Hand-over after the visit to the rehabilitation start-up.

They want their first walking exoskeletons in users' hands this year, then 50 a year. The machine is for people who cannot walk. It drives the hips and knees, and the user balances on two forearm crutches. Therapists will fit it to a different user each session.

**The user**
- Up to 100 kg, and up to 320 mm across the hips.
- Hip axis to knee axis 380 to 440 mm; knee axis to the underside of the shoe 455 to 560 mm.
- Own shoes, up to 120 mm wide.

**Movement**
- Each hip and knee: 50 N m continuously, and 100 N m for 3 s when rising from a chair.
- Hip 90° forward and 15° back; knee from straight to 95°.
- 0.3 m/s in 400 mm steps, for one hour on a charge at a mean draw of 150 W. They already have chargers for lithium packs of 25.2 V nominal, 29.4 V when full.

**The machine**
- Under 800 mm wide without crutches, for ordinary doors.
- No more than 35 kg with crutches. Its own weight must reach the floor, not the user.

**Safety and care**
- No joint may fold when the power fails, yet a helper must be able to free any joint without power.
- A helper must be able to steady the user from behind. A user who goes limp must stay held.
- Emergency stop to ISO 13850.
- Dry indoor use. Whatever touches the legs must come off for washing.

This is a premium product and safety comes before price, but they have no money for tooling. Our own shop cuts, machines, prints and assembles. Our usual suppliers cover castings, mouldings, welding, gears, springs, heat treatment, coatings, sewn goods and electronics.

## Design

**What the joints must do**

The largest load is rising from a chair. With the wearer's centre of mass about 0.2 m behind the knees, each knee carries 1,000 N × 0.2 m / 2 = 100 N m, which agrees with the customer's peak. The arms on the crutches have to carry what the frame's own weight adds. A 400 mm step at 0.3 m/s lasts 1.33 s. If the knee bends 60° in half of that, it averages 90°/s and peaks near 140°/s.

The second case is the frame standing on one leg. I budget 30 kg for it, and its centre lies about 0.2 m inside that leg. That tips the leg sideways with 300 N × 0.2 m = 60 N m.

**100 N m inside a doorway**

The leg plates stand 212 mm from the centreline. A motor in line with the joint needs 16 mm of plate, about 50 mm of gearbox and a 120 mm can. The half width becomes 398 mm, so the machine is 796 mm wide and the door is used up. I turn the motor through a right angle instead. The can then lies flat beside the leg, and the width over the cans is 2 × (212 + 44 + 42 + 41) = 678 mm.

A bought 24 V, 250 W worm gear motor gives 0.75 N m at 3,200 rpm. Through its 60:1 worm, at an assumed 65%, that is only 29 N m. A spur pair of 24 and 42 teeth brings it to 51 N m and 183°/s. The 3 s peak takes about twice the current.

At 100 N m the tooth force is 100 / 0.042 = 2,400 N. With module 2 and a 12 mm face, the pinion's teeth bend at about 290 MPa, so both gears are hobbed in 16MnCr5 and case hardened. The output shaft is 42CrMo4, turned, hardened and ground. If I count only the 17 mm core between its two keyways, less the 10 mm bore, it sees 118 MPa. Two 6005 bearings sit 32 mm apart. The sideways 60 N m loads each with 1.9 kN and the gears add up to 1.5 kN, about half the static rating of 6.5 kN.

One joint design serves hips and knees. The gear cases, plates and links are milled from 6061-T6, since 200 cases a year don't pay for a die. Milling asks for pockets that open to a face and have generous corner radii. The plate that closes the knee's case is also the thigh link, which saves a joint in the load path.

**When the power goes**

A sprung brake of 1.2 N m sits on each armature. Holding 100 N m takes 100 / 105 = 0.95 N m there. A lever on each gear motor uncouples the shaft from worm and brake. It must be pulled out before it turns, so a snag doesn't free a knee.

Each driven joint ends on a hardened pin in a groove, 3° beyond the controller's limit, with a rubber buffer before it. An armature at full speed holds about 12 J (0.56 kg, 27.5 mm radius, 335 rad/s). The buffers can't absorb that, so the controller has to slow the joint first.

**Fitting the next user**

Links made to measure would be lighter, but users change every session. Each drive therefore turns a slide bar with holes at 10 mm pitch. A sprung pin finds the length, and four M6 screws clamp it. The thigh runs from 360 to 460 mm and the shank from 340 to 440 mm. Rails at the pelvis give 30 mm of depth in the same way. The shank can't go much shorter, because its strut already ends 68 mm below the knee axis and the case reaches down 52 mm.

For the shortest users a 27 mm packer goes under each shoe. The instep strap must then reach 2 × 27 = 54 mm further, so an extender with its own buckle goes between the strap and its buckle. A pair of each comes loose in the box. The packers are printed in PA12, with ribs that sit in the slots of the foot trays.

**A back that holds both hips**

Two hips at peak put 200 N m into the back. A flat 3.04 mm sheet 260 mm wide would see 500 MPa, so the sheet is left to carry pads, equipment and handles. Two milled ribs take the bending. Each has 295 N at the chest, 340 mm above the crossbar, which is 100 N m. Its 12.7 × 32 mm root, less a tapped hole, sees 67 MPa. A solid crossbar carries each hip's torque to the ribs.

A vest and belt hold the trunk. Groin loops hang from brackets on the hip drives, so a limp user doesn't drag the belt down. Each loop takes 500 N, and its clasp is rated at 1.5 kN. Two bent handles behind are for the helper.

**Ankle and foot**

Powered ankles would add two more 2.2 kg gear motors at the worst end of the leg. Free ankles would let the toe drop. I use two preloaded springs at 20 mm radius: 2 × 106 N × 0.02 m = 4.2 N m at rest, and 6.7 N m at the 10° stop. The 16 mm pivot sees 150 MPa under the sideways 60 N m.

The shoe stands on a bent 5052 tray with a rubber sole, so the wearer's weight goes straight to the floor. A printed PA12 block beside it does the same for the frame.

Struts and ankle brackets are milled 7075-T6. Cuff arms are laser cut and bent from soft 7075, and only then heat treated to T6. The thick ones have a 48 mm radius, 6 times their 7.94 mm, and plate already in T6 would need 8 to 9 times. Cuff shells are polypropylene, cut flat and bent hot. Small covers are printed in PA12 and the large back case in PETG. Straps and pads are cut and sewn. None of this needs a mould.

**Current and signals**

The pack is 25.2 V and 10 Ah. Four drives take 54 A at rated torque and about 110 A for 3 s, through an 80 A slow fuse and a 120 A contactor. Each motor has its own driver board and 25 A fuse. Two 10 mm cables run from the back to each hip, and two loops go on to a box above the knee. Nothing runs to the feet. The crutches are bought, with a radio button in the grip.

There are two stop buttons in series. Either opens the contactor's coil and clears a latch. The brakes close, and letting the button out starts nothing. A helper reaches the one on the side of the back case, but the wearer hardly can. The wearer's own sits in a yellow printed box on the front of the vest, sewn to the left shoulder strap below the chest band. Its lead runs under the arm to the back case, and a torn lead stops the machine too.

**Assembly and service**

The back comes first: lumbar plate, ribs, crossbar, shoulder plate, electrics, battery and case. Each leg is built up from its hip drive and clamped to the rails. Vest, belt and loops follow. The back lid then comes off once more, to join the lead of the vest's stop button to the controller. Each cuff comes off its arm by two nuts. The gear motors are screwed on from inside the greased case, so changing one means opening and resealing it.

**Against the brief**

- Volume of 50 a year: possible without moulds or casting dies, but the shop's hours aren't planned yet, nor is a date for the first machines this year. Price: not costed.
- 100 kg user, standing or limp: to be tested at 1,000 N.
- Hip to knee: met, 360 to 460 mm.
- Knee to shoe: missed so far below 482 mm. The shank gives 482 to 582 mm, and the packer, once drawn, brings the short end to 482 − 27 = 455 mm.
- Hip breadth: met, with 355 mm between the innermost clamp screws. There is only one width.
- Shoe width: met, with 134 mm between the strap rivets.
- Refitting for each session: to be tested, as 24 clamp screws hold the lengths.
- Torque: 51 N m by calculation; the worm's efficiency and the 3 s peak are to be tested.
- Travel: met, hip 103° forward and 17° back, knee 0 to 110°.
- Walking speed: the joints are fast enough at 183°/s; the gait is to be tested.
- One hour: 252 Wh / 150 W = 1.7 h when new; the mean draw is to be tested.
- Chargers: the voltage is met, with a pack of 25.2 V nominal, 29.4 V when full, and its own charging socket. I must ask the customer whether their chargers stay below its 5 A fuse and can take its coded plug.
- Width: met, 678 mm over the motors and at most 712 mm over the cable loops as they hang when standing.
- Mass: missed. The budget was 31.2 kg with crutches, but the pieces add up to an estimated 36 kg, still to be weighed. The sideways load grows with it, to about 350 N × 0.2 m = 70 N m, or 174 MPa in the ankle pivot. At least 2 kg, half of it for the estimate's error, plus what the lever covers and the packers weigh, must come out of all the aluminium parts, about 14 kg together, and their stresses must be worked out again. The slide bars, side arms and gear cases alone, at about 4 kg, can't give that much.
- Own weight to the floor: met through the heel blocks when standing, but missed when rising. The wearer alone takes the knees' 100 N m, so the frame's share falls on the arms. That needs stronger knee drives, or the customer's word that the arms may help.
- Power failure: met by calculation. Freeing by hand: missed so far. It works, but the levers have no guard. Each needs a cover that the helper opens first, or a mistaken pull can fold a leg under a standing wearer. Once open, the cover must let the lever rise 3.5 mm and turn 60°, and the knee's lever rests only 2 mm from its motor's flange, so the cover's shape and hold are still to be worked out.
- Handles: each has 120 mm of room for a hand. The pull that the lumbar plate's 3.04 mm wings can take from them must be calculated before release.
- Washing: met. The cuffs unbolt, and the groin loops come off when their hangers are pulled out of the ladder locks.
- Dry indoor use: met. The back lid has open vents, so it must stay out of the rain.
- ISO 13850: missed so far, and the whole stop is to be tested. The helper has a button on the side of the back case. That wall is black, so a yellow ring must go round the button. The stop circuit must also be shown by calculation to reach performance level c. The wearer has a button on the vest, 98 mm from the centreline and 428 mm above the hip axis, where either hand reaches it.

If the controller fails to slow a joint, the pin has to stop it, and that drive then needs an overhaul. Whether pin and groove stand the 12 J isn't shown, and I have to work out that blow before release.

I haven't yet drawn the packers with their strap extenders, the lever covers, the yellow ring or the lighter parts into the model below, and I won't release it until all of them are there.

design.py (build123d, millimetres) builds the pieces and their assembly, and ends with product, the parts list, where each made piece names the folder of its shop programs. Its other words: bodies: what moves as one, the first standing still; joins: how the copies of a body hold; joints: a tree, each at 0 in the pose drawn; stops: copies that meet at the end of a range; couples: gears, screws, belts and cables; springs: their two ends; cables: drawn only; order: each copy with the way it comes from, and how far; show: about six seconds of the product at work; beside: lies by the product; carries: the load of its use; yearly: how many are made in a year; spec: the ratings, loads, sizes and flows of such a product; drives: what moves each axis; balances: it walks, flies, swims or balances. Part 1 of 4:

FILE: design.py
"""Powered hip and knee exoskeleton with sprung ankles, worn with two forearm crutches.

x is to the wearer's left, y to the rear, z up. A leg's plates are drawn as on the left leg, seen from the side:
X to the rear, Y up, Z outboard from the inboard face of the joint's closing plate.
"""
from collections import defaultdict
from functools import cache
from math import acos, atan2, cos, degrees, hypot, pi, radians, sin, tan

from build123d import *


# Axes and pose
THIGH, SHANK, ANKLE_HEIGHT = 390, 340, 150
HIP_Y, LEG_X = -8, 212
TRUNK_LEAN, THIGH_LEAN, SHANK_LEAN = 18, 1, 3
HIP_RANGE, KNEE_RANGE, ANKLE_SWING = (-17, 103), (0, 110), 10  # flexion
OVERTRAVEL = 3  # from each of the controller's limits, through a buffer, to the hard stop

# Joint case and the plate that closes it
CASE_HALF, CASE_TOP, CASE_CORNER = 52, 108, 5
PLATE_T, CASE_FLOOR, CASE_FACE, BOSS_FACE = 16, 36, 44, 50
POCKET_FLOOR, POCKET_R, POCKET_W = 4, 36, 14
LOWER_SCREW_R, SIDE_SCREW, TOP_SCREW = 50.5, (46, 24), (45, 101)
CASE_DOWELS, DOWEL_D, DOWEL_L = [(-45.5, 90), (46, 40)], 5, 16
ARM_BOLTS = [(x, y) for x in (4, 34) for y in (54, 92)]

# Second stage and output
MODULE, WHEEL_TEETH, PINION_TEETH, BACKLASH = 2, 42, 24, 0.2  # the teeth are hardened as hobbed
PINION_ANGLE = 108
WHEEL_Z, WHEEL_HUB_D, PINION_Z, PINION_HUB_D = (17.5, 29.5), 36, (16.5, 30.5), 28
WHEEL_BOSS_D, WHEEL_BOSS_END, WHEEL_HOLE_D, WHEEL_HOLE_R = 40, 35, 14, 28.5
STOP_D, STOP_L, STOP_R, STOP_SLOT, STOP_DEPTH = 10, 28, 32, 10.4, 10  # the pin is captive between its groove and the case
BUFFER_D, BUFFER_T, BUFFER_R = 14, 4, 34
BEARING_BORE, BEARING_D, BEARING_W, SEAL_BORE, SEAL_D = 25, 47, 12, 30, 42  # 6005
FLANGE_D, FLANGE_Z, HUB_PCD, SHAFT_BORE, SHAFT_BORE_END = 60, (-7, -1), 48, 16, 7
SHAFT_CORE, SHAFT_CORE_END = 10, 48
HUB_DOWEL_L, HUB_DOWEL_HOLE = 12, 5.3
NUT_THREAD, NUT_H, SHAFT_SHOULDER, RELIEF_W, SHAFT_END = 20, 6, 47.5, 1.6, 57  # KM4, M20 x 1
NUT_FACE, THRUST_RING = 26, (20.1, 31, 2)  # the ring carries the nut's small face out to the 6005's abutment
TAB_T, TAB_GROOVE_W, TAB_GROOVE_FLOOR = 1, 4.2, 8.3  # tab washer MB4
KEY_W, KEY_H, KEY_L, KEY_DEPTH, KEYS_AT = 8, 7, 18, 4, (0, 180)  # DIN 6885 B, 99 MPa on the flanks at 100 N m
MAGNET_D, MAGNET_H, MAGNET_ROOM = 6, 3, 12  # magnetised across its diameter
CAP_D, CAP_TOP, CAP_HOLE, CAP_SCREW_R = 62, 66, 12, 27
CAP_ROOM, CAP_LEDGE = 41, 61.2
BOARD_T, SENSOR_D, SENSOR_SCREW = 1.6, 38, 14.5

# Worm gear motor
WORM_RATIO, WORM_X, WORM_Z, DRUM_D, DRUM_Z, COVER_T = 60, 38, 42, 92, (24, 60), 6
CAN_D, CAN_L, NECK = 82, 120, {"hip": 80, "knee": 50}
SPIGOT_D, MOTOR_PCD, MOTOR_SHAFT, MOTOR_KEY = 40, 52, 16, 5
MOTOR_PLUG = (56, 12, 30)
LEVER_Z, LEVER_L, LEVER_W, LEVER_REST, LEVER_THROW = (67, 74), 48, 13, {"hip": 270, "knee": 154}, {"hip": -60, "knee": 60}
LEVER_TOOTH, LEVER_LIFT = (2.4, 3), 3.5

# Links
BAR_W, BAR_L, BAR_Z, BAR_HEAD = 48, 255, (-15, -1), 72
LINK_W, CHANNEL_PLAY, THIGH_Z, STRUT_Z = 60, 0.15, (-7, 13), (-9, 7)
INDEX_D, INDEX_PITCH, INDEX_FIRST, INDEX_COUNT = 6.1, 10, 80, 11
THIGH_KNOB, SHANK_KNOB, THIGH_START, STRUT_START = 110, 80, 90, 68  # from the joint above
CLAMP_X, CLAMP_ROWS, SLOT_W = 13, (20, 65), 6.6  # rows from the knob
STRUT_SLOTS, STRUT_SLOT_Y, STRUT_SLOT = (-18, 0, 18), 55, (24, 6)
STRUT_WAIST, STRUT_TAPER, STRUT_BEVEL = 52, (50, 90), 3
STRUT_RELIEF = 22
LINK_HOLES = [(-19, 12), (-19, -4)]  # from the thigh's knob
THIGH_BOX, THIGH_BOX_Y, THIGH_BOX_SCREWS = (62, 46, 26), 232, [(-24, -16), (-24, 16)]
HIP_CAP, HIP_CAP_SCREW, HIP_CAP_THREAD, HIP_SOCKETS, HIP_SOCKET_Z = (98, 34, 43.5), 19, 10, (-34, -11), 27

# Ankle and foot
ANKLE_D, BRACKET_Z, BRACKET_LEG_T, BRACKET_W = 64, (8, 25.8), 12, 54
BRACKET_FOOT, BRACKET_FOOT_Y, BRACKET_BOLT, BLOCK_SCREW, BLOCK_THREAD = (96, 28), -118, 22, 38, 12
PIVOT_D, PIVOT_HEAD, PIVOT_THREAD = 16, (28, 3), 12  # 60 N m of tilt is 150 MPa in the pin and 38 on the bushes' edges
BUSH_D, BUSH_L, ANKLE_HUB_D, ANKLE_HUB_END = 18, 12, 28, 30.4
SPRING_X, WINDOW_W = 20, 15.5
SPRING_D, SPRING_WIRE, SPRING_COILS, SPRING_FITTED, SPRING_FREE = 12.5, 2, 8, 28, 34  # a pair gives 4.2 N m at rest and 6.7 at the stop, 455 to 740 MPa
ANKLE_PIN_D, ANKLE_PIN_L, ANKLE_PIN_SEAT, ANKLE_PIN_R = 8, 20, 13, 22
ANKLE_CAP_SCREW_R, ANKLE_CAP_H, ANKLE_CAP_SEAT = 25, 13.5, 7
BLOCK, BLOCK_Z = (134, 52), (-23.5, 28)
POST_D, POST_L, POST_BORE = 20, 32, 8.4
TRAY_X, TRAY_W, TRAY_Y, TRAY_T, TRAY_R, SOLE_T = 110, 156, (-72, 75), 4.76, 7.5, 3
INSTEP_Y, INSTEP_Z, HEEL_Y, HEEL_Z, SHOE_STRAP, STRAP_RIVET, STRAP_END = -28, 56, 48, 62, (25, 3), 4.5, 12
SHOE_R, SHOE_LEGS, SHOE_LAP, SHOE_TAB_LAP = 35, {"instep": 24, "heel": 34}, 75, 40  # drawn tight on a shoe 95 high; laps in degrees of the bend
SHOE_KEEPER, RIVET_GRIP = (25, 18, 1.52), 8.5

THICK_ARM, THIN_ARM = 7.94, 4.76  # the hip's rated torque is 60 MPa in the thigh's arm
# Cuffs are eight flats with bends between
# Centre across and to the rear, half width over the shell, how much deeper it is, and its wall,
# then shell and front band from and to along the link, and the arm's height at the cuff, how much lower its root lies, its thickness and bend
CUFFS = {
    "thigh": dict(x=103, y=-12, size=86, deeper=0, wall=3, shell=(64, 134), band=(14, 134), arm=100, crank=16, t=THICK_ARM, r=48),
    "calf": dict(x=104, y=18, size=75, deeper=0, wall=3, shell=(-210, -125), band=(-175, -70), arm=-SHANK_KNOB - CLAMP_ROWS[1], crank=0, t=THICK_ARM, r=48),
    "ankle": dict(x=119, y=18, size=54, deeper=21 + THICK_ARM - THIN_ARM, wall=4, shell=(20, 120), band=(20, 120), arm=58, crank=0, t=THIN_ARM, r=30),
}
FLAT, BAND_T, WEB_T, WEB_W = 24, 5, 2, 50
HOOPED, HOOP_T, HOOP_TIP, LINER_T = ("thigh", "calf"), 2.66, 28, 6
TAPE_T, TAPES = 1, ("loop", "hook")  # hook and loop tape holds 8 N a cm2 in shear
CLAMP_T, ARM_W, ARM_SCREW, ARM_END = 3.04, 36, 9.5, 12
BACKING, BACKING_DROP, CUFF_STUDS, STUD_LENGTHS = (20, 54), 9, [(0, -10), (0, 10)], {"Cuff stud": 25, "Calf stud": 30}
CALF_PLATE, CALF_PLATE_HALF, CALF_PLATE_WAIST, CALF_PLATE_T = (15, 218), 52, 40, 3  # above the ankle
RING_BAR, RING_T, CLASP, CLASP_BAR, LOCK_BAR = 5, 4.76, (86, 54, 12), 27, 4
HOOK_R, TAPE_GAP, BAND_GAP, EAR_W, KEY_HOLE = 2.4, 0.2, 4, 20, 7

# Pelvis and back, measured square to the leaning trunk from the hip axis: to the rear, and up
RAIL_UP, RAIL_H, RAIL_T, RAIL_BACK = 145, 44, 14, (50, 182)
PELVIS_KNOB = 135
PELVIS_CLAMPS, PELVIS_STEPS = (88, 116), 4
SIDE_ARM_T, SIDE_ARM_H, LIP = 14, 56, 6
CROSSBAR_T, CROSSBAR_GROOVE, CROSSBAR_BOLT, CROSSBAR_THREAD, CROSSBAR_SCREW_X = 16, 3, 11, 17, 70
SHEET_T, WING_ANGLE, WING_R, PAD_T, PAD_HOLE = 3.04, 30, 8, 20, 16
SLEEVE_D, SLEEVE_L, SHORT_SLEEVE_L = 8, 4, 3  # in belt, straps and cuffs, so that their screws clamp metal
LUMBAR_BACK, LUMBAR_UP, LUMBAR_HALF, LUMBAR_WING, LUMBAR_WING_UP = 172, (100, 410), 130, 36, 180
SHOULDER_BACK, SHOULDER_UP, SHOULDER_HALF, SHOULDER_WING = 210, (455, 575), 132, 38
SHOULDER_T, SHOULDER_R = 3.42, 18  # 7075-T6, as the chest band pulls on its wings
WING_SLOT, WING_SLOTS, WING_SLOT_UP = (18, 4), (14, 26), 526
RIB_X, RIB_T, RIB_UP, RIB_WEB = 25, 12.7, (108, 565), 2.4
RIB_ROOT, RIB_DEPTH, RIB_TIP = 32, 26, 17  # both hips' peak is 67 MPa at the root's tapped holes
RIB_CROSSBAR, RIB_LUMBAR, RIB_BELT, RIB_SHOULDER = (133, 157), (385,), (235, 290), (475, 555)
HANDLE_UP, HANDLE_D, HANDLE_R, HANDLE_LEG, HANDLE_ON_WING = (200, 338), 18, 27, 18, 16
BOX, BOX_UP, BOX_R, BOX_DEPTH, LID_DEPTH = (250, 295), 247.5, 16, 105, 13.5
BOX_WALL, BOX_POST_IN = 2.4, 10
BOX_SOCKETS, STOP_AT, POWER_AT = [(160, 88), (132, 88)], (364, 48), (364, 86)  # up, and out from the plate
CODINGS = {"hip": (0, 90), "knee": (0, 135), "charge": (0, 180)}  # where a socket's two keys lie, so that no plug fits another's
BATTERY, BATTERY_UP, BATTERY_FOOT, STRAP_T, FOAM_T, BATTERY_PLAY = (156, 76, 58), 171, 53, 1.52, 8, 0.8
DRIVER, DRIVER_HOLES, DRIVERS_AT, STANDOFF_L = (76, 68), (68, 60), [(x, y) for x in (-78, 78) for y in (252, 324)], 10
CONTROLLER, CONTROLLER_UP, CONTROLLER_HOLES, SPACER_L = (100, 100), 286, (2 * RIB_X, 72), 10
DRIVER_PLUGS, POLE_PITCH = {"supply": (0, -26), "motor": (0, 27), "brake": (32, 16), "control": (32, -8)}, 7.2
CONTROLLER_PLUGS = {"supply": (-10, -44), "stop": (0.5, -44), "vest stop": (-36, 45), "contactor": (10, -44), "lamp": (24, -45), "hip sensors": (44, -32), "hip driver": (44, -13), "knee driver": (44, 8), "knee sensors": (44, 27)}
SWITCHGEAR = {  # place, the way that feet and studs lie, width and height
    "Contactor": ((-101, 180), 90, 36, 40), "Fuse holder": ((101, 180), 90, 24, 16), "Return block": ((-76, 376), 0, 22, 16),
    "Logic fuse holder": ((76, 120), 0, 18, 14), "Charge fuse holder": ((-76, 120), 0, 18, 14), "Precharge fuse holder": ((76, 376), 0, 18, 14)}
FUSE_BLOCK, FUSE_BLOCK_UP, FUSE_BLOCK_SEAT, FUSE_WAYS, FUSE_TERMINAL_Y = (92, 44, 20), 368, 6, (-36, -13, 13, 36), 15
SWITCHGEAR_FOOT, STUD_PITCH, STUD_H, MAIN_WIRE = 24, 20, 6, 6

# Harness: bands that curve one way only
BELT_UP, BELT_W, BELT_HALF, BELT_FRONT, BELT_RADII = 250, 120, 152, -135, (70, 115)
YOKE_X, YOKE_W, YOKE_TOP, YOKE_FRONT, YOKE_RADII, YOKE_ENDS, YOKE_SCREWS = 98, 64, 680, -85, (20, 110), (505, 395), (525, 555)
YOKE_LEANS, LOCK_FLAT, RISER_W, RISER_TAIL = (35, 15), 48, 38, 70
CHEST_UP, CHEST_W, CHEST_T, CHEST_R = 485, 45, 3, 64
KEEPER_W, KEEPER_T, KEEPER_ON_WING, KEEPER_SCREWS, CHEST_LAP = 11, 6.35, 15, (-11, 11), 70
FLAP_W, FLAP_LAP, FLAP_END = 100, 25, 12  # its lap in degrees of the belt's bend
STOP_BOX, STOP_BOX_RIM, STOP_BOX_DEPTH, STOP_BOX_UP, STOP_LEAD = (46, 44), (60, 56), 37, 428, 18  # on the left shoulder strap, below the chest band
LOOP_AT, LOOP_TILT, LOOP_SIZE, LOOP_W, LOOP_SIDE = (97, -55, 820), 42, 92, 80, 54
HANGER_R, HIP_BUCKLE_Z = 10, 930
HANGER_UP, HANGER_LEAN, HANGER_LAP = 160, 15, 30  # its bar above the hip axis

# Crutches: tip on the floor, lean to the rear and inward; heights along the tube
CRUTCH_TIPS, CRUTCH_LEAN = {1: (403, -502), -1: (-343, -518)}, {1: (12.5, 7), -1: (13.8, 6)}
CRUTCH_TUBES, CRUTCH_COLLARS = {"lower": (17, 12, 330), "middle": (20, 278, 480), "upper": (23, 424, 860)}, (290, 436)
FERRULE, GRIP_SOCKET, GRIP_AT, GRIP_L, CRUTCH_TOP = (50, 32, 74), 798, 895, 130, 1150

MID, LOW, CUT = Align.CENTER, Align.MIN, Mode.SUBTRACT
CLEAR = {3: 3.4, 4: 4.5, 5: 5.5, 6: 6.6, 8: 9}
PITCH = {3: 0.5, 4: 0.7, 5: 0.8, 6: 1, 8: 1.25, 10: 1.5, 12: 1.5}
INSERT_HOLE, RIVET_HOLE, LEAD_IN = 5, 4.1, 0.5


def polar(r, angle, about=(0, 0)):
    return about[0] + r * cos(radians(angle)), about[1] + r * sin(radians(angle))


def both(x, y=0):
    return [(-x, y), (x, y)]


def corners(width, height, about=(0, 0)):
    return [(about[0] + i * width / 2, about[1] + j * height / 2) for i in (-1, 1) for j in (-1, 1)]


def on_trunk(x, y):
    """A point beside the hip, square to the leaning trunk."""
    return polar(hypot(x, y), degrees(atan2(y, x)) - TRUNK_LEAN)


BEARING_SEAT, JOURNAL_D = BEARING_D - 0.02, BEARING_BORE + 0.01  # press fits
STOP_HOLE, STOP_PIN_D = STOP_D, STOP_D + 0.01  # a light press fit under the teeth: an ISO 8734 pin is m6, and its hole is ground to JS6
PILOT_D, CAP_PILOT = FLANGE_D - 0.04, BEARING_D - 0.06  # slide into the slide bar's recess, and the case's bore
HIP_Z = ANKLE_HEIGHT + SHANK * cos(radians(SHANK_LEAN)) + THIGH * cos(radians(THIGH_LEAN))
CENTRES = MODULE * (WHEEL_TEETH + PINION_TEETH) / 2
PINION_AT = polar(CENTRES, PINION_ANGLE)
MOTOR_SCREWS = [polar(MOTOR_PCD / 2, 45 + 90 * k) for k in range(4)]
LOWER_SCREWS = [polar(LOWER_SCREW_R, 202.5 + 45 * k) for k in range(4)]
UPPER_SCREWS = both(*SIDE_SCREW) + both(*TOP_SCREW)
HUB_SCREWS, FLANGE_HOLES = [[polar(HUB_PCD / 2, first + 60 * k) for k in range(6)] for first in (0, 30)]
HUB_DOWEL, FLANGE_DOWEL = polar(HUB_PCD / 2, 90), polar(HUB_PCD / 2, 180)  # the slide bar fits in one position only
CAP_SCREWS = [polar(CAP_SCREW_R, 30 + 120 * k) for k in range(3)]
ANKLE_CAP_SCREWS = [polar(ANKLE_CAP_SCREW_R, 30 + 120 * k) for k in range(3)]
STOP_ARCS = {"hip": (TRUNK_LEAN - HIP_RANGE[1], TRUNK_LEAN - HIP_RANGE[0]), "knee": KNEE_RANGE}  # the stop pin's way, from straight up
BUFFER_ANGLE = degrees(acos((STOP_R ** 2 + BUFFER_R ** 2 - ((STOP_D + BUFFER_D) / 2) ** 2) / (2 * STOP_R * BUFFER_R)))
BUFFERS = {joint: [polar(BUFFER_R, 90 + low - BUFFER_ANGLE), polar(BUFFER_R, 90 + high + BUFFER_ANGLE)] for joint, (low, high) in STOP_ARCS.items()}
WHEEL_HOLES = [polar(WHEEL_HOLE_R, 36 * k) for k in range(-4, 5)]
THIGH_CLAMPS = [p for row in CLAMP_ROWS for p in both(CLAMP_X, THIGH - THIGH_KNOB - row)]
STRUT_CLAMPS = [p for row in CLAMP_ROWS for p in both(CLAMP_X, SHANK - SHANK_KNOB - row)]
BOX_POSTS = corners(BOX[0] - 2 * BOX_POST_IN, BOX[1] - 2 * BOX_POST_IN, (0, BOX_UP))
RAIL_X = LEG_X - SIDE_ARM_T
CROSSBAR_HALF = RAIL_X - RAIL_T + CROSSBAR_GROOVE
CROSSBAR_BACK = LUMBAR_BACK - SHEET_T - CROSSBAR_T / 2
RIB_REAR_SCREWS = [BATTERY_UP - BATTERY_FOOT, BATTERY_UP + BATTERY_FOOT]
RIB_BOARD_SCREWS = [CONTROLLER_UP - CONTROLLER_HOLES[1] / 2, CONTROLLER_UP + CONTROLLER_HOLES[1] / 2]


# Features that many pieces share

def rod(d, z0, z1, at=((0, 0),), mode=Mode.ADD, plane=Plane.XY):
    with Locations(*[plane.location * Pos(x, y, min(z0, z1)) for x, y in at]):
        Cylinder(d / 2, abs(z1 - z0), align=(MID, MID, LOW), mode=mode)


def hole(d, z0, z1, at=((0, 0),), plane=Plane.XY):
    rod(d, z0, z1, at, CUT, plane)


def taper(d0, d1, z0, z1, at=((0, 0),), mode=Mode.ADD, plane=Plane.XY):
    with Locations(*[plane.location * Pos(x, y, min(z0, z1)) for x, y in at]):
        Cone(*((d0 / 2, d1 / 2) if z1 > z0 else (d1 / 2, d0 / 2)), abs(z1 - z0), align=(MID, MID, LOW), mode=mode)


def seat(d, mouth, floor, at=((0, 0),), lead=LEAD_IN):
    """A fitting bore with a lead-in at its mouth."""
    hole(d, mouth, floor, at)
    taper(d + 2 * lead, d, mouth, mouth + (lead if floor > mouth else -lead), at, CUT)


def tapped(d, mouth, floor, at, plane=Plane.XY):
    """A blind thread, and the core hole three pitches deeper."""
    hole(d, mouth, floor, at, plane)
    hole(round(d - PITCH[d] + 0.01, 1), floor, floor + 3 * PITCH[d] * (1 if floor > mouth else -1), at, plane)


def slab(size, z0, z1, at=((0, 0),), r=0, mode=Mode.ADD, turn=0):
    with BuildSketch(Plane.XY.offset(z0)) as outline:
        with Locations(*at):
            RectangleRounded(*size, r, rotation=turn) if r else Rectangle(*size, rotation=turn)
    extrude(outline.sketch, z1 - z0, mode=mode)


def slot(size, z0, z1, at, turn=90):
    with BuildSketch(Plane.XY.offset(z0)) as outline:
        with Locations(*at):
            SlotOverall(*size, rotation=turn)
    extrude(outline.sketch, z1 - z0, mode=CUT)


def pierce(d, at):
    with Locations(*at):
        Circle(d / 2, mode=CUT)


def arc_slot(r, width, start, end, z0, z1):
    with BuildSketch(Plane.XY.offset(z0)) as outline:
        with BuildLine(mode=Mode.PRIVATE) as middle:
            CenterArc((0, 0), r, start, end - start)
        SlotArc(middle.edges()[0], width)
    extrude(outline.sketch, z1 - z0, dir=(0, 0, 1), mode=CUT)


def rounded(points, plane=Plane.XY):
    """An outline through (x, y) or (x, y, corner radius), anticlockwise."""
    with BuildSketch(plane) as outline:
        Polygon(*[p[:2] for p in points], align=None)
        for x, y, r in [p for p in points if len(p) == 3]:
            fillet(outline.vertices().sort_by_distance((x, y, 0))[0], r)
    return outline.sketch


def turned(*points, plane=Plane.XZ):
    """Half a section, as (radius, height)."""
    with BuildSketch(plane) as section:
        Polygon(*points, align=None)
    return section.sketch


def hexagon(flats, z0, z1, mode=Mode.ADD, plane=Plane.XY):
    with BuildSketch(plane.offset(z0)) as outline:
        RegularPolygon(flats / 2, 6, major_radius=False)
    extrude(outline.sketch, z1 - z0, mode=mode)


def handed(part, side):
    return part if side > 0 else mirror(part, Plane.YZ, mode=Mode.PRIVATE)


def teeth(count, z):
    """Involute teeth at 20 degrees, the first on +X."""
    pitch, involute = MODULE * count / 2, lambda a: tan(a) - a
    base, root, tip = pitch * cos(radians(20)), pitch - 1.25 * MODULE, pitch + MODULE
    half = lambda r: degrees((pi * MODULE - BACKLASH) / (4 * pitch) + involute(radians(20)) - involute(acos(min(base / r, 1))))
    radii = [max(base, root) + (tip - max(base, root)) * (k / 4) ** 1.5 for k in range(5)]
    with BuildLine(mode=Mode.PRIVATE) as tooth:
        for way in (-1, 1):
            Spline(*[polar(r, way * half(r)) for r in radii])
            if root < base:
                Line(polar(root, way * half(root)), polar(base, way * half(base)))
        ThreePointArc(polar(tip, -half(tip)), (tip, 0), polar(tip, half(tip)))
        ThreePointArc(polar(root, half(root)), polar(root, 180 / count), polar(root, 360 / count - half(root)))
    return Face(Wire([edge.rotate(Axis.Z, 360 * k / count) for k in range(count) for edge in tooth.edges()])).translate((0, 0, z))


# Sheet, straps and pads are cut flat and folded. A run is [straight, (angle, inner radius), straight, ...] from the flat's x = 0

def k_factor(r, t):
    return 0.38 if r <= t else 0.43 if r <= 3 * t else 0.5


def straights(run, t, way=1):
    """For each straight of a run: its ends in the flat, the move that folds it into place, and the bend that follows."""
    x, move, found = 0, Location(), []
    for length, bend in zip(run[::2], [*run[1::2], None]):
        found.append((x, x + way * length, move, bend))
        x += way * length
        if bend:
            angle, r = bend
            allowance, centre = way * radians(abs(angle)) * (r + k_factor(r, t) * t), t + r if angle > 0 else -r
            move = move * Pos(x, 0, centre) * Rot(0, -way * angle, 0) * Pos(-x - allowance, 0, -centre)
            x += allowance
    return found


def flat_x(run, t, number=-1, along=None):
    """Where a point of a run's straight lies in the flat; its far end, if none is given."""
    start, end = straights(run, t)[number][:2]
    return end if along is None else start + along


def folded_at(run, t, number, along, across=0, way=1):
    """The underside of a run's straight, once it is folded."""
    start, _, move, _ = straights(run, t, way)[number]
    return move * Pos(start + way * along, across, 0)


def fold(blank, t, right, left=None):
    """The blank, t thick, folded along the runs toward +x and -x."""
    within = lambda a, b: (blank & Face.make_rect(abs(b - a), 2000).moved(Pos((a + b) / 2, 0))).faces()
    with BuildPart() as sheet:
        for way, run in ((1, right), (-1, left or right)):
            parts = straights(run, t, way)
            for k, (start, end, move, bend) in enumerate(parts):
                add([Solid.extrude(face, (0, 0, t)).moved(move) for face in within(start, end)])
                for box in [face.bounding_box() for face in within(end, parts[k + 1][0])] if bend else []:
                    section = Face.make_rect(box.size.Y, t, Plane.YZ).moved(Pos(end, box.center().Y, t / 2))
                    axis = Axis((end, 0, t + bend[1] if bend[0] > 0 else -bend[1]), (0, -way * bend[0], 0))
                    add(Solid.revolve(section, abs(bend[0]), axis).moved(move))
    sheet.part.blank = (blank, t, right, left or right)
    return sheet.part


def strip(width, t, right, left=None, r=6, holes=(), d=RIVET_HOLE):
    """A folded strip of one width, with round corners."""
    near, far = -flat_x(left or right, t), flat_x(right, t)
    with BuildSketch() as blank:
        with Locations(((near + far) / 2, 0)):
            RectangleRounded(far - near, width, r) if r else Rectangle(far - near, width)
        if holes:
            with Locations(*holes):
                Circle(d / 2, mode=CUT)
    return fold(blank.sketch, t, right, left)


def joggle(t, r, angle, rise):
    """Two bends and the slant between them that shift a run sideways, and the length that they take."""
    a = radians(abs(angle))
    slant = (rise - (2 * r + t) * (1 - cos(a))) / sin(a)
    return [(angle, r), slant, (-angle, r)], (2 * r + t) * sin(a) + slant * cos(a)


def eye_closing(t, gap):
    r = max(HOOK_R, t)
    return joggle(t, r, 45 if gap < TAPE_T else 30, 2 * r - gap)


def eye(t, gap=TAPE_GAP):
    """A run from the middle of a buckle's bar round it, and close down behind it."""
    return [RING_BAR / 2, (180, max(HOOK_R, t)), RING_BAR, *eye_closing(t, gap)[0]]


def eye_end(t, gap=TAPE_GAP):
    return RING_BAR / 2 + eye_closing(t, gap)[1]


def looped(width, t, run, lap, gap=TAPE_GAP, **holes):
    """Webbing that leaves a bar along run. Its other end goes round the bar, and lies on it again along lap."""
    over = [(-step[0], step[1] + (t + gap) * (1 if step[0] < 0 else -1)) if k % 2 else step for k, step in enumerate(lap)]
    return strip(width, t, run, [*eye(t, gap), over[0] - eye_end(t, gap), *over[1:]], r=2, **holes)


# The joint: one design at hips and knees

def case_outline(z, link=0):
    facet = CASE_HALF * tan(radians(22.5))
    half = [(facet, -CASE_HALF, 6), (CASE_HALF, -facet, 6), (CASE_HALF, CASE_TOP, CASE_CORNER)]
    if link:
        half += [(LINK_W / 2, CASE_TOP, 10), (LINK_W / 2, link, 5)]
    return rounded(half + [(-x, y, r) for x, y, r in reversed(half)], Plane.XY.offset(z))


@cache
def make_gear_case(side=1):
    motor_screws = [(PINION_AT[0] + x, PINION_AT[1] + y) for x, y in MOTOR_SCREWS]
    with BuildPart() as case:
        extrude(case_outline(PLATE_T), CASE_FACE - PLATE_T)
        rod(CAP_D, CASE_FACE, BOSS_FACE)
        hole(MODULE * (WHEEL_TEETH + 2) + 3, PLATE_T, CASE_FLOOR)  # room for the gears
        hole(MODULE * (PINION_TEETH + 2) + 3, PLATE_T, CASE_FLOOR, [PINION_AT])
        slab((80, 79), PLATE_T, CASE_FLOOR, [(0, 64.5)], 9, CUT)
        slab((20, 48), PLATE_T, CASE_FLOOR, [(-38, 57), (38, 70)], 7, CUT)
        hole(12, PLATE_T, CASE_FLOOR, motor_screws)
        slab((30, 60), CASE_FLOOR, CASE_FACE - 3, [(24, 71)], 7, CUT)
        seat(BEARING_D, CASE_FLOOR, BOSS_FACE)
        taper(BEARING_D + 2 * LEAD_IN, BEARING_D, BOSS_FACE, BOSS_FACE - LEAD_IN, mode=CUT)
        hole(SPIGOT_D, CASE_FLOOR, CASE_FACE, [PINION_AT])
        taper(SPIGOT_D + 2 * LEAD_IN, SPIGOT_D, CASE_FACE, CASE_FACE - LEAD_IN, [PINION_AT], CUT)
        hole(CLEAR[5], CASE_FLOOR, CASE_FACE, motor_screws)
        tapped(3, BOSS_FACE, BOSS_FACE - 8, CAP_SCREWS)
        hole(CLEAR[4], PLATE_T, CASE_FACE, LOWER_SCREWS)
        hole(7.6, CASE_FACE - 4.5, CASE_FACE, LOWER_SCREWS)
        tapped(4, PLATE_T, PLATE_T + 10, UPPER_SCREWS)
        seat(DOWEL_D + 0.02, PLATE_T, PLATE_T + 10, CASE_DOWELS, 0.3)
    return handed(case.part, side)


def closing_face(joint):
    """What closes a gear case: bearing and seal seats, stop groove with a buffer's seat over each end, a pocket opposite it, dowel and screw holes"""
    stop_from, stop_to = STOP_ARCS[joint]
    seat(BEARING_SEAT, PLATE_T, PLATE_T - BEARING_W)
    seat(SEAL_D, 0, PLATE_T - BEARING_W)
    beyond = OVERTRAVEL - degrees((STOP_SLOT - STOP_D) / 2 / STOP_R)
    arc_slot(STOP_R, STOP_SLOT, 90 + stop_from - beyond, 90 + stop_to + beyond, PLATE_T - STOP_DEPTH, PLATE_T)
    hole(BUFFER_D + 0.1, PLATE_T - BUFFER_T, PLATE_T, BUFFERS[joint])
    arc_slot(POCKET_R, POCKET_W, 90 + stop_to + 48, 90 + stop_from + 312, POCKET_FLOOR, PLATE_T)
    hole(4, 0, PLATE_T, LOWER_SCREWS)
    hole(CLEAR[4], 0, PLATE_T, UPPER_SCREWS)
    hole(7.6, 0, 4.5, UPPER_SCREWS)
    seat(DOWEL_D, PLATE_T, PLATE_T - DOWEL_L / 2, CASE_DOWELS, 0.3)


def top_edge(y):
    """A plate's edge that looks up, as (X, -Z)."""
    return Plane((0, y, 0), (1, 0, 0), (0, 1, 0))


@cache
def make_hip_plate(side=1):
    with BuildPart() as plate:
        extrude(case_outline(0), PLATE_T)
        closing_face("hip")
        slab((36, 50), POCKET_FLOOR, PLATE_T, [(-22, 66)], 7, CUT)
        slab((24, 50), POCKET_FLOOR, PLATE_T, [(-36, 58)], 7, CUT)
        hole(28, POCKET_FLOOR, PLATE_T, [(19, 73)])
        hole(8, 0, PLATE_T, ARM_BOLTS)
        tapped(4, 0, -HIP_CAP_THREAD, both(HIP_CAP_SCREW, -PLATE_T / 2), top_edge(CASE_TOP))
    return handed(plate.part, side)


@cache
def make_thigh_link(side=1):
    top, channel = THIGH - THIGH_START, THIGH - BAR_L
    with BuildPart() as link:
        extrude(case_outline(THIGH_Z[0], top), PLATE_T - THIGH_Z[0])
        slab((200, 400), THIGH_Z[0], 0, [(0, channel - 200)], mode=CUT)
        slab((200, 400), THIGH_Z[1], PLATE_T, [(0, CASE_TOP + 200)], mode=CUT)
        slab((BAR_W + CHANNEL_PLAY, 400), THIGH_Z[0], BAR_Z[1], [(0, channel + 200)], mode=CUT)
        slab((36, 56), BAR_Z[1], THIGH_Z[1] - POCKET_FLOOR, [(0, channel + 38)], 7, CUT)
        slab((34, 27), BAR_Z[1], THIGH_Z[1] - POCKET_FLOOR, [(0, THIGH - THIGH_KNOB - middle(CLAMP_ROWS))], 7, CUT)
        closing_face("knee")
        slab((80, 34), POCKET_FLOOR, PLATE_T, [(0, 59)], 7, CUT)
        slab((20, 56), POCKET_FLOOR, PLATE_T, both(30, 70), 7, CUT)
        hole(12, BAR_Z[1], THIGH_Z[1], [(0, THIGH - THIGH_KNOB)])
        hole(6, BAR_Z[1], THIGH_Z[1], THIGH_CLAMPS)
        hole(CLEAR[4], BAR_Z[1], THIGH_Z[1], [(x, THIGH - THIGH_KNOB + y) for x, y in LINK_HOLES])
        hole(6, 0, PLATE_T, both(CLAMP_X, CUFFS["thigh"]["arm"] - CUFFS["thigh"]["crank"]))
        tapped(4, THIGH_Z[1], THIGH_Z[1] - 9, [(x, THIGH_BOX_Y + y) for x, y in THIGH_BOX_SCREWS])
    return handed(link.part, side)


@cache
def make_slide_bar():
    slot_from, slot_to = INDEX_FIRST + CLAMP_ROWS[0], INDEX_FIRST + INDEX_PITCH * (INDEX_COUNT - 1) + CLAMP_ROWS[1]
    with BuildPart() as bar:
        with BuildSketch(Plane.XY.offset(BAR_Z[0])) as outline:
            Circle(BAR_HEAD / 2)
            Rectangle(BAR_W, BAR_L, align=(MID, Align.MAX))
            fillet(outline.vertices().filter_by_position(Axis.Y, -BAR_HEAD / 2, -1), 20)
            fillet(outline.vertices().group_by(Axis.Y)[0], 5)
        extrude(amount=BAR_Z[1] - BAR_Z[0])
        seat(FLANGE_D, FLANGE_Z[1], FLANGE_Z[0])
        hole(32, *BAR_Z)
        hole(CLEAR[6], *BAR_Z, HUB_SCREWS)
        hole(10.6, BAR_Z[0], BAR_Z[0] + 4, HUB_SCREWS)
        seat(DOWEL_D, FLANGE_Z[0], BAR_Z[0], [HUB_DOWEL], 0.3)
        hole(INDEX_D, *BAR_Z, [(0, -INDEX_FIRST - INDEX_PITCH * k) for k in range(INDEX_COUNT)])
        slot((slot_to - slot_from + SLOT_W, SLOT_W), *BAR_Z, both(CLAMP_X, -(slot_from + slot_to) / 2))
        slot((44, 10), *BAR_Z, [(0, 19 - slot_to)])
    return bar.part


SHAFT_PROFILE = [  # radius and height, from the flange out
    (PILOT_D / 2 - LEAD_IN, FLANGE_Z[0]), (PILOT_D / 2, FLANGE_Z[0] + LEAD_IN), (PILOT_D / 2, FLANGE_Z[1]),
    (SEAL_BORE / 2, FLANGE_Z[1]), (SEAL_BORE / 2, PLATE_T - BEARING_W - LEAD_IN), (SEAL_BORE / 2 - LEAD_IN, PLATE_T - BEARING_W),
    (JOURNAL_D / 2, PLATE_T - BEARING_W), (JOURNAL_D / 2, SHAFT_SHOULDER - LEAD_IN), (JOURNAL_D / 2 - LEAD_IN, SHAFT_SHOULDER),
    (NUT_THREAD / 2, SHAFT_SHOULDER), (NUT_THREAD / 2, SHAFT_END - 0.7), (NUT_THREAD / 2 - 0.7, SHAFT_END)]
KEY_AT = Plane((BEARING_BORE / 2 - KEY_DEPTH, 0, (PLATE_T + CASE_FLOOR) / 2), (0, 0, 1), (1, 0, 0))
TAB_GROOVE_AT, TAB_GROOVE_L = Plane((TAB_GROOVE_FLOOR, 0, SHAFT_END - 3), (0, 0, 1), (1, 0, 0)), 14
RELIEF_D = NUT_THREAD - 1.6


@cache
def make_output_shaft():
    with BuildPart() as shaft:
        revolve(turned((0, FLANGE_Z[0]), *SHAFT_PROFILE, (0, SHAFT_END)), Axis.Z)
        hole(NUT_THREAD + 1, SHAFT_SHOULDER, SHAFT_SHOULDER + RELIEF_W)
        rod(RELIEF_D, SHAFT_SHOULDER, SHAFT_SHOULDER + RELIEF_W)
        hole(SHAFT_BORE, FLANGE_Z[0], SHAFT_BORE_END)
        taper(SHAFT_BORE, SHAFT_CORE, SHAFT_BORE_END, SHAFT_BORE_END + 0.3 * (SHAFT_BORE - SHAFT_CORE), mode=CUT)
        hole(SHAFT_CORE, SHAFT_BORE_END, SHAFT_CORE_END)
        hole(MAGNET_ROOM, SHAFT_END - MAGNET_H / 2, SHAFT_END)
        hole(MAGNET_D + 0.1, SHAFT_END - MAGNET_H, SHAFT_END)
        hole(6, *FLANGE_Z, FLANGE_HOLES)
        hole(HUB_DOWEL_HOLE, *FLANGE_Z, [FLANGE_DOWEL])
        for angle in KEYS_AT:
            with BuildSketch(Plane(Rot(0, 0, angle) * KEY_AT.location)):
                SlotCenterToCenter(KEY_L, KEY_W)
            extrude(amount=KEY_H, mode=CUT)
        with BuildSketch(TAB_GROOVE_AT):
            SlotOverall(TAB_GROOVE_L, TAB_GROOVE_W)
        extrude(amount=KEY_H, mode=CUT)
    return shaft.part


@cache
def make_thrust_ring():
    return make_ring(*THRUST_RING)


@cache
def make_stop_buffer():
    with BuildPart() as buffer:
        rod(BUFFER_D, 0, BUFFER_T)
    return buffer.part


def keyed_bore(d, key, to, z0, z1, angles=(0,)):
    seat(d, z0, z1)
    taper(d + 2 * LEAD_IN, d, z1, z1 - LEAD_IN, mode=CUT)
    for angle in angles:
        slab((to, key), z0, z1, [polar(to / 2, angle)], mode=CUT, turn=angle)


WHEEL_BORE, WHEEL_KEYWAY, PINION_BORE, PINION_KEYWAY = JOURNAL_D + 0.02, BEARING_BORE / 2 + 3.3, MOTOR_SHAFT + 0.02, MOTOR_SHAFT / 2 + 2.3


@cache
def make_gear_wheel():
    with BuildPart() as wheel:
        extrude(teeth(WHEEL_TEETH, WHEEL_Z[0]), WHEEL_Z[1] - WHEEL_Z[0], dir=(0, 0, 1))
        rod(WHEEL_HUB_D, PLATE_T, CASE_FLOOR)
        rod(WHEEL_BOSS_D, WHEEL_Z[1], WHEEL_BOSS_END)
        keyed_bore(WHEEL_BORE, KEY_W, WHEEL_KEYWAY, PLATE_T, CASE_FLOOR, KEYS_AT)
        hole(WHEEL_HOLE_D, *WHEEL_Z, WHEEL_HOLES)
        hole(STOP_HOLE, *WHEEL_Z, [(-STOP_R, 0)])
    return wheel.part


@cache
def make_pinion():
    with BuildPart() as pinion:
        extrude(teeth(PINION_TEETH, PINION_Z[0]), PINION_Z[1] - PINION_Z[0], dir=(0, 0, 1))
        rod(PINION_HUB_D, PINION_Z[1], CASE_FLOOR)
        keyed_bore(PINION_BORE, MOTOR_KEY, PINION_KEYWAY, PINION_Z[0], CASE_FLOOR)
    return pinion.part


CAP_SEAT, CAP_LEAD, CAP_EDGE, CAP_SCREW_SEAT = CASE_FLOOR + BEARING_W + 0.25, 0.3, 0.8, CAP_TOP - 3


@cache
def make_sensor_cap():
    with BuildPart() as cap:
        rod(CAP_D, BOSS_FACE, CAP_TOP)
        chamfer(cap.edges().group_by(Axis.Z)[-1], CAP_EDGE)
        rod(CAP_PILOT, CAP_SEAT + CAP_LEAD, BOSS_FACE)
        taper(CAP_PILOT - 2 * CAP_LEAD, CAP_PILOT, CAP_SEAT, CAP_SEAT + CAP_LEAD)
        hole(CAP_ROOM, CAP_SEAT, CAP_LEDGE)
        hole(CAP_HOLE, CAP_LEDGE, CAP_TOP)
        hole(3, CAP_LEDGE, CAP_TOP, both(SENSOR_SCREW))
        hole(CLEAR[3], BOSS_FACE, CAP_TOP, CAP_SCREWS)
        hole(6, CAP_SCREW_SEAT, CAP_TOP, CAP_SCREWS)
    return cap.part


@cache
def make_sensor_board():
    with BuildPart() as board:
        rod(SENSOR_D, 0, BOARD_T)
        hole(3.2, 0, BOARD_T, both(SENSOR_SCREW))
    return board.part


HIP_CAP_WALL, HIP_CAP_SEAT, HIP_CAP_OUTLETS, HIP_CAP_OUTLET_Y = 2.4, 27, (14, 30.5), CASE_TOP + 15
LOOP_D, LOOP_HOLE, GROMMET_GROOVE, GROMMET_LIP, TIE_W = 10, 13, 2.5, 1.5, 3.6
TERMINALS, HIP_TERMINALS, HIP_CAP_LEADS = (12, 30, 22), (33, 22), (CASE_TOP + 26, CASE_TOP + 14)


@cache
def make_hip_cap(side=1):
    length, height, width = HIP_CAP
    top, middle = top_edge(CASE_TOP), (0, width / 2 - CASE_FACE)
    with BuildPart() as cap:
        with BuildSketch(top):
            with Locations(middle):
                RectangleRounded(length, width, 6)
        extrude(amount=height)
        fillet(cap.edges().group_by(Axis.Y)[-1], 3)
        with BuildSketch(top):
            with Locations(middle):
                RectangleRounded(length - 2 * HIP_CAP_WALL, width - 2 * HIP_CAP_WALL, 3.6)
        extrude(amount=height - 3, mode=CUT)
        screws = both(HIP_CAP_SCREW, -PLATE_T / 2)
        rod(11, 0, height - 2, screws, plane=top)
        hole(CLEAR[4], 0, height, screws, top)
        hole(7.8, HIP_CAP_SEAT, height, screws, top)
        hole(16.3, height - 4, height, [(x, -HIP_SOCKET_Z) for x in HIP_SOCKETS], top)
        hole(LOOP_HOLE, length / 2 - 4, length / 2, [(HIP_CAP_OUTLET_Y, z) for z in HIP_CAP_OUTLETS], Plane.YZ)
        hole(7, CASE_FACE - 4, CASE_FACE, [(HIP_TERMINALS[0], y) for y in HIP_CAP_LEADS])
    return handed(cap.part, side)


THIGH_BOX_INLETS, THIGH_BOX_LEADS, THIGH_BOX_WALL, THIGH_BOX_SEAT = [(9, 11), (-8, 11)], (14, 4), 2.5, 8
THIGH_TERMINALS = (2, THIGH_BOX[1] / 2 - THIGH_BOX_WALL, TERMINALS[0] / 2 + 0.5)  # the middle of the face that is glued


@cache
def make_thigh_box(side=1):
    length, height, depth = THIGH_BOX
    with BuildPart() as box:
        slab((length, height), 0, depth, r=6)
        fillet(box.edges().group_by(Axis.Z)[-1], 4)
        slab((length - 2 * THIGH_BOX_WALL, height - 2 * THIGH_BOX_WALL), 0, depth - THIGH_BOX_WALL, r=3.5, mode=CUT)
        rod(11, 0, depth - 4, THIGH_BOX_SCREWS)
        hole(CLEAR[4], 0, depth, THIGH_BOX_SCREWS)
        hole(7.8, THIGH_BOX_SEAT, depth, THIGH_BOX_SCREWS)
        hole(LOOP_HOLE, depth - THIGH_BOX_WALL, depth, THIGH_BOX_INLETS)
        hole(7, 0, -height, [(x, -THIGH_TERMINALS[2]) for x in THIGH_BOX_LEADS], top_edge(0))
    return handed(box.part, side)


# Shank, ankle and foot

WINDOW_Z = (STRUT_Z[1] + BRACKET_Z[0]) / 2
WINDOW_DEPTH, ANKLE_SLOT_W, ANKLE_PIN_HOLE = SPRING_D / 2 + 0.3, ANKLE_PIN_D + 0.4, ANKLE_PIN_D - 0.03
PIVOT_HOLE, PIVOT_END = PIVOT_D - 0.03, ANKLE_HUB_END + 1.3  # a press fit; past the bush's flange, with 0.3 of end play
PIVOT_JOURNAL = PIVOT_D - 0.02  # f7, for bushes to ISO 3547


@cache
def make_shank_strut(side=1):
    top, channel = SHANK - STRUT_START, SHANK - BAR_L - 5
    waist = [(STRUT_WAIST / 2, 0), (STRUT_WAIST / 2, STRUT_TAPER[0], 60), (LINK_W / 2, STRUT_TAPER[1], 60)]
    with BuildPart() as strut:
        with BuildSketch(Plane.XY.offset(STRUT_Z[0])) as outline:
            Circle(ANKLE_D / 2)
            add(rounded([*waist, (LINK_W / 2, top - STRUT_RELIEF, 10), (0, top, 10), (-LINK_W / 2, top, 5), *[(-x, *rest) for x, *rest in reversed(waist)]]))
            fillet(outline.vertices().filter_by_position(Axis.Y, 1, ANKLE_D / 2), 20)
        extrude(amount=STRUT_Z[1] - STRUT_Z[0])
        with BuildSketch(top_edge(STRUT_TAPER[0])):  # bevels along the outer face
            with Locations(*both(LINK_W / 2, -STRUT_Z[1])):
                RegularPolygon(STRUT_BEVEL, 4)
        extrude(amount=top, mode=CUT)
        slab((BAR_W + CHANNEL_PLAY, 400), STRUT_Z[0], BAR_Z[1], [(0, channel + 200)], 6, CUT)
        slab((34, 92), BAR_Z[1], STRUT_Z[1] - 3, [(0, channel + 56)], 7, CUT)
        hole(12, *STRUT_Z, [(0, SHANK - SHANK_KNOB)])
        hole(6, *STRUT_Z, STRUT_CLAMPS)
        slot(STRUT_SLOT, *STRUT_Z, [(x, STRUT_SLOT_Y) for x in STRUT_SLOTS])
        tapped(5, STRUT_Z[0], STRUT_Z[0] + 10, both(ARM_SCREW, CUFFS["ankle"]["arm"]))
        seat(PIVOT_HOLE, *STRUT_Z)
        # The springs rest with the toe a little up
        slab((WINDOW_W, SPRING_FITTED), WINDOW_Z - WINDOW_DEPTH, STRUT_Z[1], [polar(SPRING_X, a - SHANK_LEAN) for a in (0, 180)], 1.8, CUT, -SHANK_LEAN)
        seat(ANKLE_PIN_HOLE, STRUT_Z[1], STRUT_Z[1] - ANKLE_PIN_SEAT, [polar(ANKLE_PIN_R, 90 - SHANK_LEAN)], 0.3)
    return handed(strut.part, side)


BRACKET_FACE = BRACKET_Z[0] + BRACKET_LEG_T
BRACKET_SHOULDER = BRACKET_FOOT_Y + BRACKET_FOOT[1] / 2
BLOCK_SCREWS = both(BLOCK_SCREW, -(BRACKET_Z[0] + BRACKET_FACE) / 2)


@cache
def make_ankle_bracket():
    leg, foot, sole = BRACKET_W / 2, BRACKET_FOOT[0] / 2, BRACKET_SHOULDER - BRACKET_FOOT[1]
    half = [(foot, sole, 3), (foot, BRACKET_SHOULDER, 3), (leg, BRACKET_SHOULDER, 5), (leg, 0)]
    with BuildPart() as bracket:
        with BuildSketch(Plane.XY.offset(BRACKET_Z[0])) as outline:
            add(rounded(half + [(-x, *rest) for x, *rest in reversed(half)]))
            Circle(ANKLE_D / 2)
            fillet(outline.vertices().filter_by_position(Axis.Y, -ANKLE_D / 2, -1), 10)
        extrude(amount=BRACKET_LEG_T)
        rod(ANKLE_D - 2, BRACKET_FACE, BRACKET_Z[1])
        slab((22, 68), *BRACKET_Z, [(0, -88)], 5, CUT)
        rod(ANKLE_HUB_D, BRACKET_Z[1], ANKLE_HUB_END)
        seat(BUSH_D, BRACKET_Z[0], ANKLE_HUB_END)
        taper(BUSH_D + 2 * LEAD_IN, BUSH_D, ANKLE_HUB_END, ANKLE_HUB_END - LEAD_IN, mode=CUT)
        slab((WINDOW_W, SPRING_FITTED), BRACKET_Z[0], WINDOW_Z + WINDOW_DEPTH, both(SPRING_X), 1.8, CUT)
        swing = ANKLE_SWING - degrees((ANKLE_SLOT_W - ANKLE_PIN_D) / 2 / ANKLE_PIN_R)
        arc_slot(ANKLE_PIN_R, ANKLE_SLOT_W, 90 - swing, 90 + swing, BRACKET_Z[0], BRACKET_Z[0] + 6.7)
        tapped(3, BRACKET_Z[1], BRACKET_Z[1] - 7, ANKLE_CAP_SCREWS)
        hole(8, *BRACKET_Z, both(BRACKET_BOLT, BRACKET_FOOT_Y))
        tapped(5, 0, -BLOCK_THREAD, BLOCK_SCREWS, top_edge(BRACKET_SHOULDER))
    return bracket.part

PIVOT_PROFILE = [  # radius and height, from the head out
    (PIVOT_HEAD[0] / 2 - 1, STRUT_Z[0] - PIVOT_HEAD[1]), (PIVOT_HEAD[0] / 2, STRUT_Z[0] - PIVOT_HEAD[1] + 1), (PIVOT_HEAD[0] / 2, STRUT_Z[0]),
    (PIVOT_D / 2, STRUT_Z[0]), (PIVOT_D / 2, STRUT_Z[1]), (PIVOT_JOURNAL / 2, STRUT_Z[1]), (PIVOT_JOURNAL / 2, PIVOT_END - 1), (PIVOT_D / 2 - LEAD_IN, PIVOT_END)]


@cache
def make_ankle_pivot():
    with BuildPart() as pivot:
        revolve(turned((0, PIVOT_PROFILE[0][1]), *PIVOT_PROFILE, (0, PIVOT_END)), Axis.Z)
        tapped(6, PIVOT_END, PIVOT_END - PIVOT_THREAD, [(0, 0)])
    return pivot.part


@cache
def make_ankle_cap():
    with BuildPart() as cap:
        rod(ANKLE_D - 3, 0, ANKLE_CAP_H)
        fillet(cap.edges().group_by(Axis.Z)[-1], 2.5)
        hole(38, 0, ANKLE_CAP_H - 1.5)
        hole(CLEAR[3], 0, ANKLE_CAP_H, ANKLE_CAP_SCREWS)
        hole(6.2, ANKLE_CAP_SEAT, ANKLE_CAP_H, ANKLE_CAP_SCREWS)
    return cap.part


@cache
def make_ankle_spring():
    with BuildPart() as spring:
        rod(SPRING_D, 0, SPRING_FITTED)
        hole(SPRING_D - 2 * SPRING_WIRE, 0, SPRING_FITTED)
    return spring.part


@cache
def make_heel_block():
    """Stands on the floor beside the tray, and carries the machine's own weight."""
    middle, room = BLOCK[1] / 2 - ANKLE_HEIGHT, BRACKET_FACE + 0.4
    with BuildPart() as block:
        slab(BLOCK, *BLOCK_Z, [(0, middle)], 12)
        fillet(block.edges().group_by(Axis.Z)[-1], 6)
        slab((BLOCK[0] - 10, BRACKET_FOOT[1]), BLOCK_Z[0], room, [(0, BRACKET_FOOT_Y)], 2, CUT)
        slab((BRACKET_W + 11, 20), BLOCK_Z[0], room, [(0, BRACKET_SHOULDER)], mode=CUT)
        for height, y in ((10, 9 - ANKLE_HEIGHT), (BRACKET_FOOT[1] - 2, BRACKET_FOOT_Y)):
            slab((25, height), BLOCK_Z[0], BLOCK_Z[1] - 3, [(x, y) for x in (-42, -14, 14, 42)], 3, CUT)
        hole(CLEAR[5], 0, 10, BLOCK_SCREWS, top_edge(BRACKET_SHOULDER))
    return block.part


@cache
def make_post():
    with BuildPart() as post:
        rod(POST_D, 0, POST_L)
        chamfer(post.edges().filter_by(GeomType.CIRCLE), LEAD_IN)
        hole(POST_BORE, 0, POST_L)
    return post.part


TRAY_BEND = TRAY_R + TRAY_T
TRAY_RUN = [TRAY_W / 2 - TRAY_BEND, (90, TRAY_R), 100]
TRAY_INSIDE = TRAY_W / 2 - TRAY_T
SHOE_RIVETS = [p for off in (-STRAP_RIVET, STRAP_RIVET) for p in ((INSTEP_Y + off, INSTEP_Z), (HEEL_Y, HEEL_Z + off))]


@cache
def make_foot_tray(side=1):
    up = lambda z: flat_x(TRAY_RUN, TRAY_T, 1, z - SOLE_T - TRAY_BEND)  # a height above the floor, in the flat
    toe, heel = TRAY_Y
    outer = [(20, toe, 5), (64, -38, 20), (106, -10, 8), (106, 18, 8), (72, 62, 10), (20, heel, 5)]
    inner = [(20, heel, 5), (77, 60, 7), (77, 36, 7), (32, 28, 7), (32, 2, 7), (72, -22, 5), (72, -38, 5), (20, toe, 5)]
    with BuildSketch() as blank:
        add(rounded([(side * up(z), y, r) for z, y, r in outer] + [(-side * up(z), y, r) for z, y, r in inner]))
        with Locations(*[(0, y) for y in (-48, -24, 0, 24, 48)]):
            SlotOverall(96, 13, mode=CUT)
        with Locations(*[(side * up(ANKLE_HEIGHT + BRACKET_FOOT_Y), y) for y in (-BRACKET_BOLT, BRACKET_BOLT)]):
            Circle(CLEAR[8] / 2, mode=CUT)
        with Locations((side * up(76), 6)):
            RectangleRounded(32, 26, 6, mode=CUT)
        with Locations(*[(way * up(z), y) for way in (1, -1) for y, z in SHOE_RIVETS]):
            Circle(RIVET_HOLE / 2, mode=CUT)
    return fold(blank.sketch, TRAY_T, TRAY_RUN)


@cache
def make_sole():
    with BuildPart() as sole:
        slab((TRAY_W - 2 * TRAY_BEND, TRAY_Y[1] - TRAY_Y[0] - 2), 0, SOLE_T, r=5)
    return sole.part


BAR_AT = (FLAT - RING_BAR) / 2
SHOE_CROWN = TRAY_INSIDE - SHOE_STRAP[1] - SHOE_R - BAR_AT
SHOE_TAPE_HALF = (SHOE_CROWN - eye_end(SHOE_STRAP[1], 2 * TAPE_T)) / 2


@cache
def make_shoe_strap(name, lap, gap=TAPE_GAP):
    """From a wall of the tray to the buckle, and back on itself. The tab's lap is sewn; the strap's closes on hook and loop tape."""
    t = SHOE_STRAP[1]
    run = [SHOE_CROWN, (-90, SHOE_R), SHOE_LEGS[name]]
    return looped(*SHOE_STRAP, run, [run[0], (-lap, SHOE_R), t], gap, holes=[(flat_x(run, t) - STRAP_END, y) for y in (-STRAP_RIVET, STRAP_RIVET)])


@cache
def make_shoe_tape(kind):
    width, t = SHOE_STRAP
    return strip(width, TAPE_T, [SHOE_TAPE_HALF, (-SHOE_LAP, SHOE_R + t + TAPES.index(kind) * TAPE_T), t], [SHOE_TAPE_HALF], r=2)


@cache
def make_strap_keeper():
    """Lies under the rivets' heads, and squeezes the whole end of a shoe strap to the tray."""
    with BuildPart() as keeper:
        slab(SHOE_KEEPER[:2], 0, SHOE_KEEPER[2], r=4)
        hole(RIVET_HOLE, 0, SHOE_KEEPER[2], both(STRAP_RIVET))
    return keeper.part


# Cuffs

def half_ring(inside, side=FLAT, crown=FLAT):
    r = inside - crown / 2 - FLAT * sin(radians(45))
    return [crown / 2, (45, r), FLAT, (45, r), side]


def span(pair):
    return pair[1] - pair[0]


def middle(pair):
    return (pair[0] + pair[1]) / 2


ARM_FACE = {"thigh": 0, "calf": BAR_Z[0], "ankle": STRUT_Z[0]}


def arm_run(cuff):
    size = CUFFS[cuff]
    return [size["y"] + size["size"] + size["deeper"] - size["r"], (90, size["r"]), LEG_X + ARM_FACE[cuff] - size["x"] - size["r"] - size["t"] + ARM_END]


@cache
def make_cuff_arm(cuff, side=1):
    """The thigh's is cranked, so that its root lies below the slide bar of the shortest thigh"""
    run, t, crank, front = arm_run(cuff), CUFFS[cuff]["t"], CUFFS[cuff]["crank"], 60 if cuff == "ankle" else 24
    end, rear, half = flat_x(run, t), flat_x(run, t, 1, 0), ARM_W / 2
    lower = [(rear + 18, -half, 20), (rear + 18 + crank, crank - half, 8)] if crank else []
    upper = [(rear + 4 + crank, crank + half, 20), (rear + 4, half, 8)] if crank else []
    outline = [(-front, -half, 5), *lower, (end, crank - half, 5), (end, crank + half, 5), *upper, (-front, half, 5)]
    with BuildSketch() as blank:
        add(rounded([(x, -side * y, r) for x, y, r in outline][::-side]))
        pierce(CLEAR[5], [(end - ARM_END, y - side * crank) for _, y in CUFF_STUDS])
        if cuff == "ankle":
            SlotCenterToCenter(2 * ARM_SCREW, CLEAR[5], mode=CUT)
            with Locations((-38, 0)):
                SlotOverall(28, 8, mode=CUT)
        else:
            pierce(CLEAR[6], both(CLAMP_X))
    return fold(blank.sketch, t, run, [front])


@cache
def make_backing_plate():
    """Lies between the ankle's shell and liner, and carries the two studs by which the cuff goes on and comes off."""
    with BuildPart() as plate:
        slab(BACKING, 0, SHEET_T, [(0, -BACKING_DROP)], 5)
        hole(5, 0, SHEET_T, CUFF_STUDS)
    return plate.part


def strap_offset(cuff):
    return middle(CUFFS[cuff]["band"]) - middle(CUFFS[cuff]["shell"])


def cuff_studs(cuff):
    return [(x, y + CUFFS[cuff]["arm"] - middle(CUFFS[cuff]["shell"])) for x, y in CUFF_STUDS]


def hoop_run(cuff):
    return half_ring(CUFFS[cuff]["size"] - CUFFS[cuff]["wall"] - HOOP_T, FLAT - EAR_W)


@cache
def make_cuff_hoop(cuff):
    """Lies between shell and liner, and carries the strap's pull round to the two studs: the knee's peak is 260 MPa in the calf's."""
    run, half, way = hoop_run(cuff), span(CUFFS[cuff]["shell"]) / 2 - 1, 1 if strap_offset(cuff) > 0 else -1
    end, tip = flat_x(run, HOOP_T), half - HOOP_TIP
    edge = [(flat_x(run, HOOP_T, 1, 4), -half, 5), (flat_x(run, HOOP_T, 1, FLAT - 4), tip, 5), (end, tip, 3), (end, half, 3)]
    right = [(x, way * y, r) for x, y, r in edge][::way]
    with BuildSketch() as blank:
        add(rounded(right + [(-x, y, r) for x, y, r in reversed(right)]))
        pierce(5, cuff_studs(cuff))
    return fold(blank.sketch, HOOP_T, run)


KEY_ROWS = [-SHANK_KNOB - row for row in CLAMP_ROWS]  # holes in the calf cuff let a key reach the shank's clamp screws
KEY_ALONG = CLAMP_X - CUFFS["calf"]["y"] + FLAT / 2
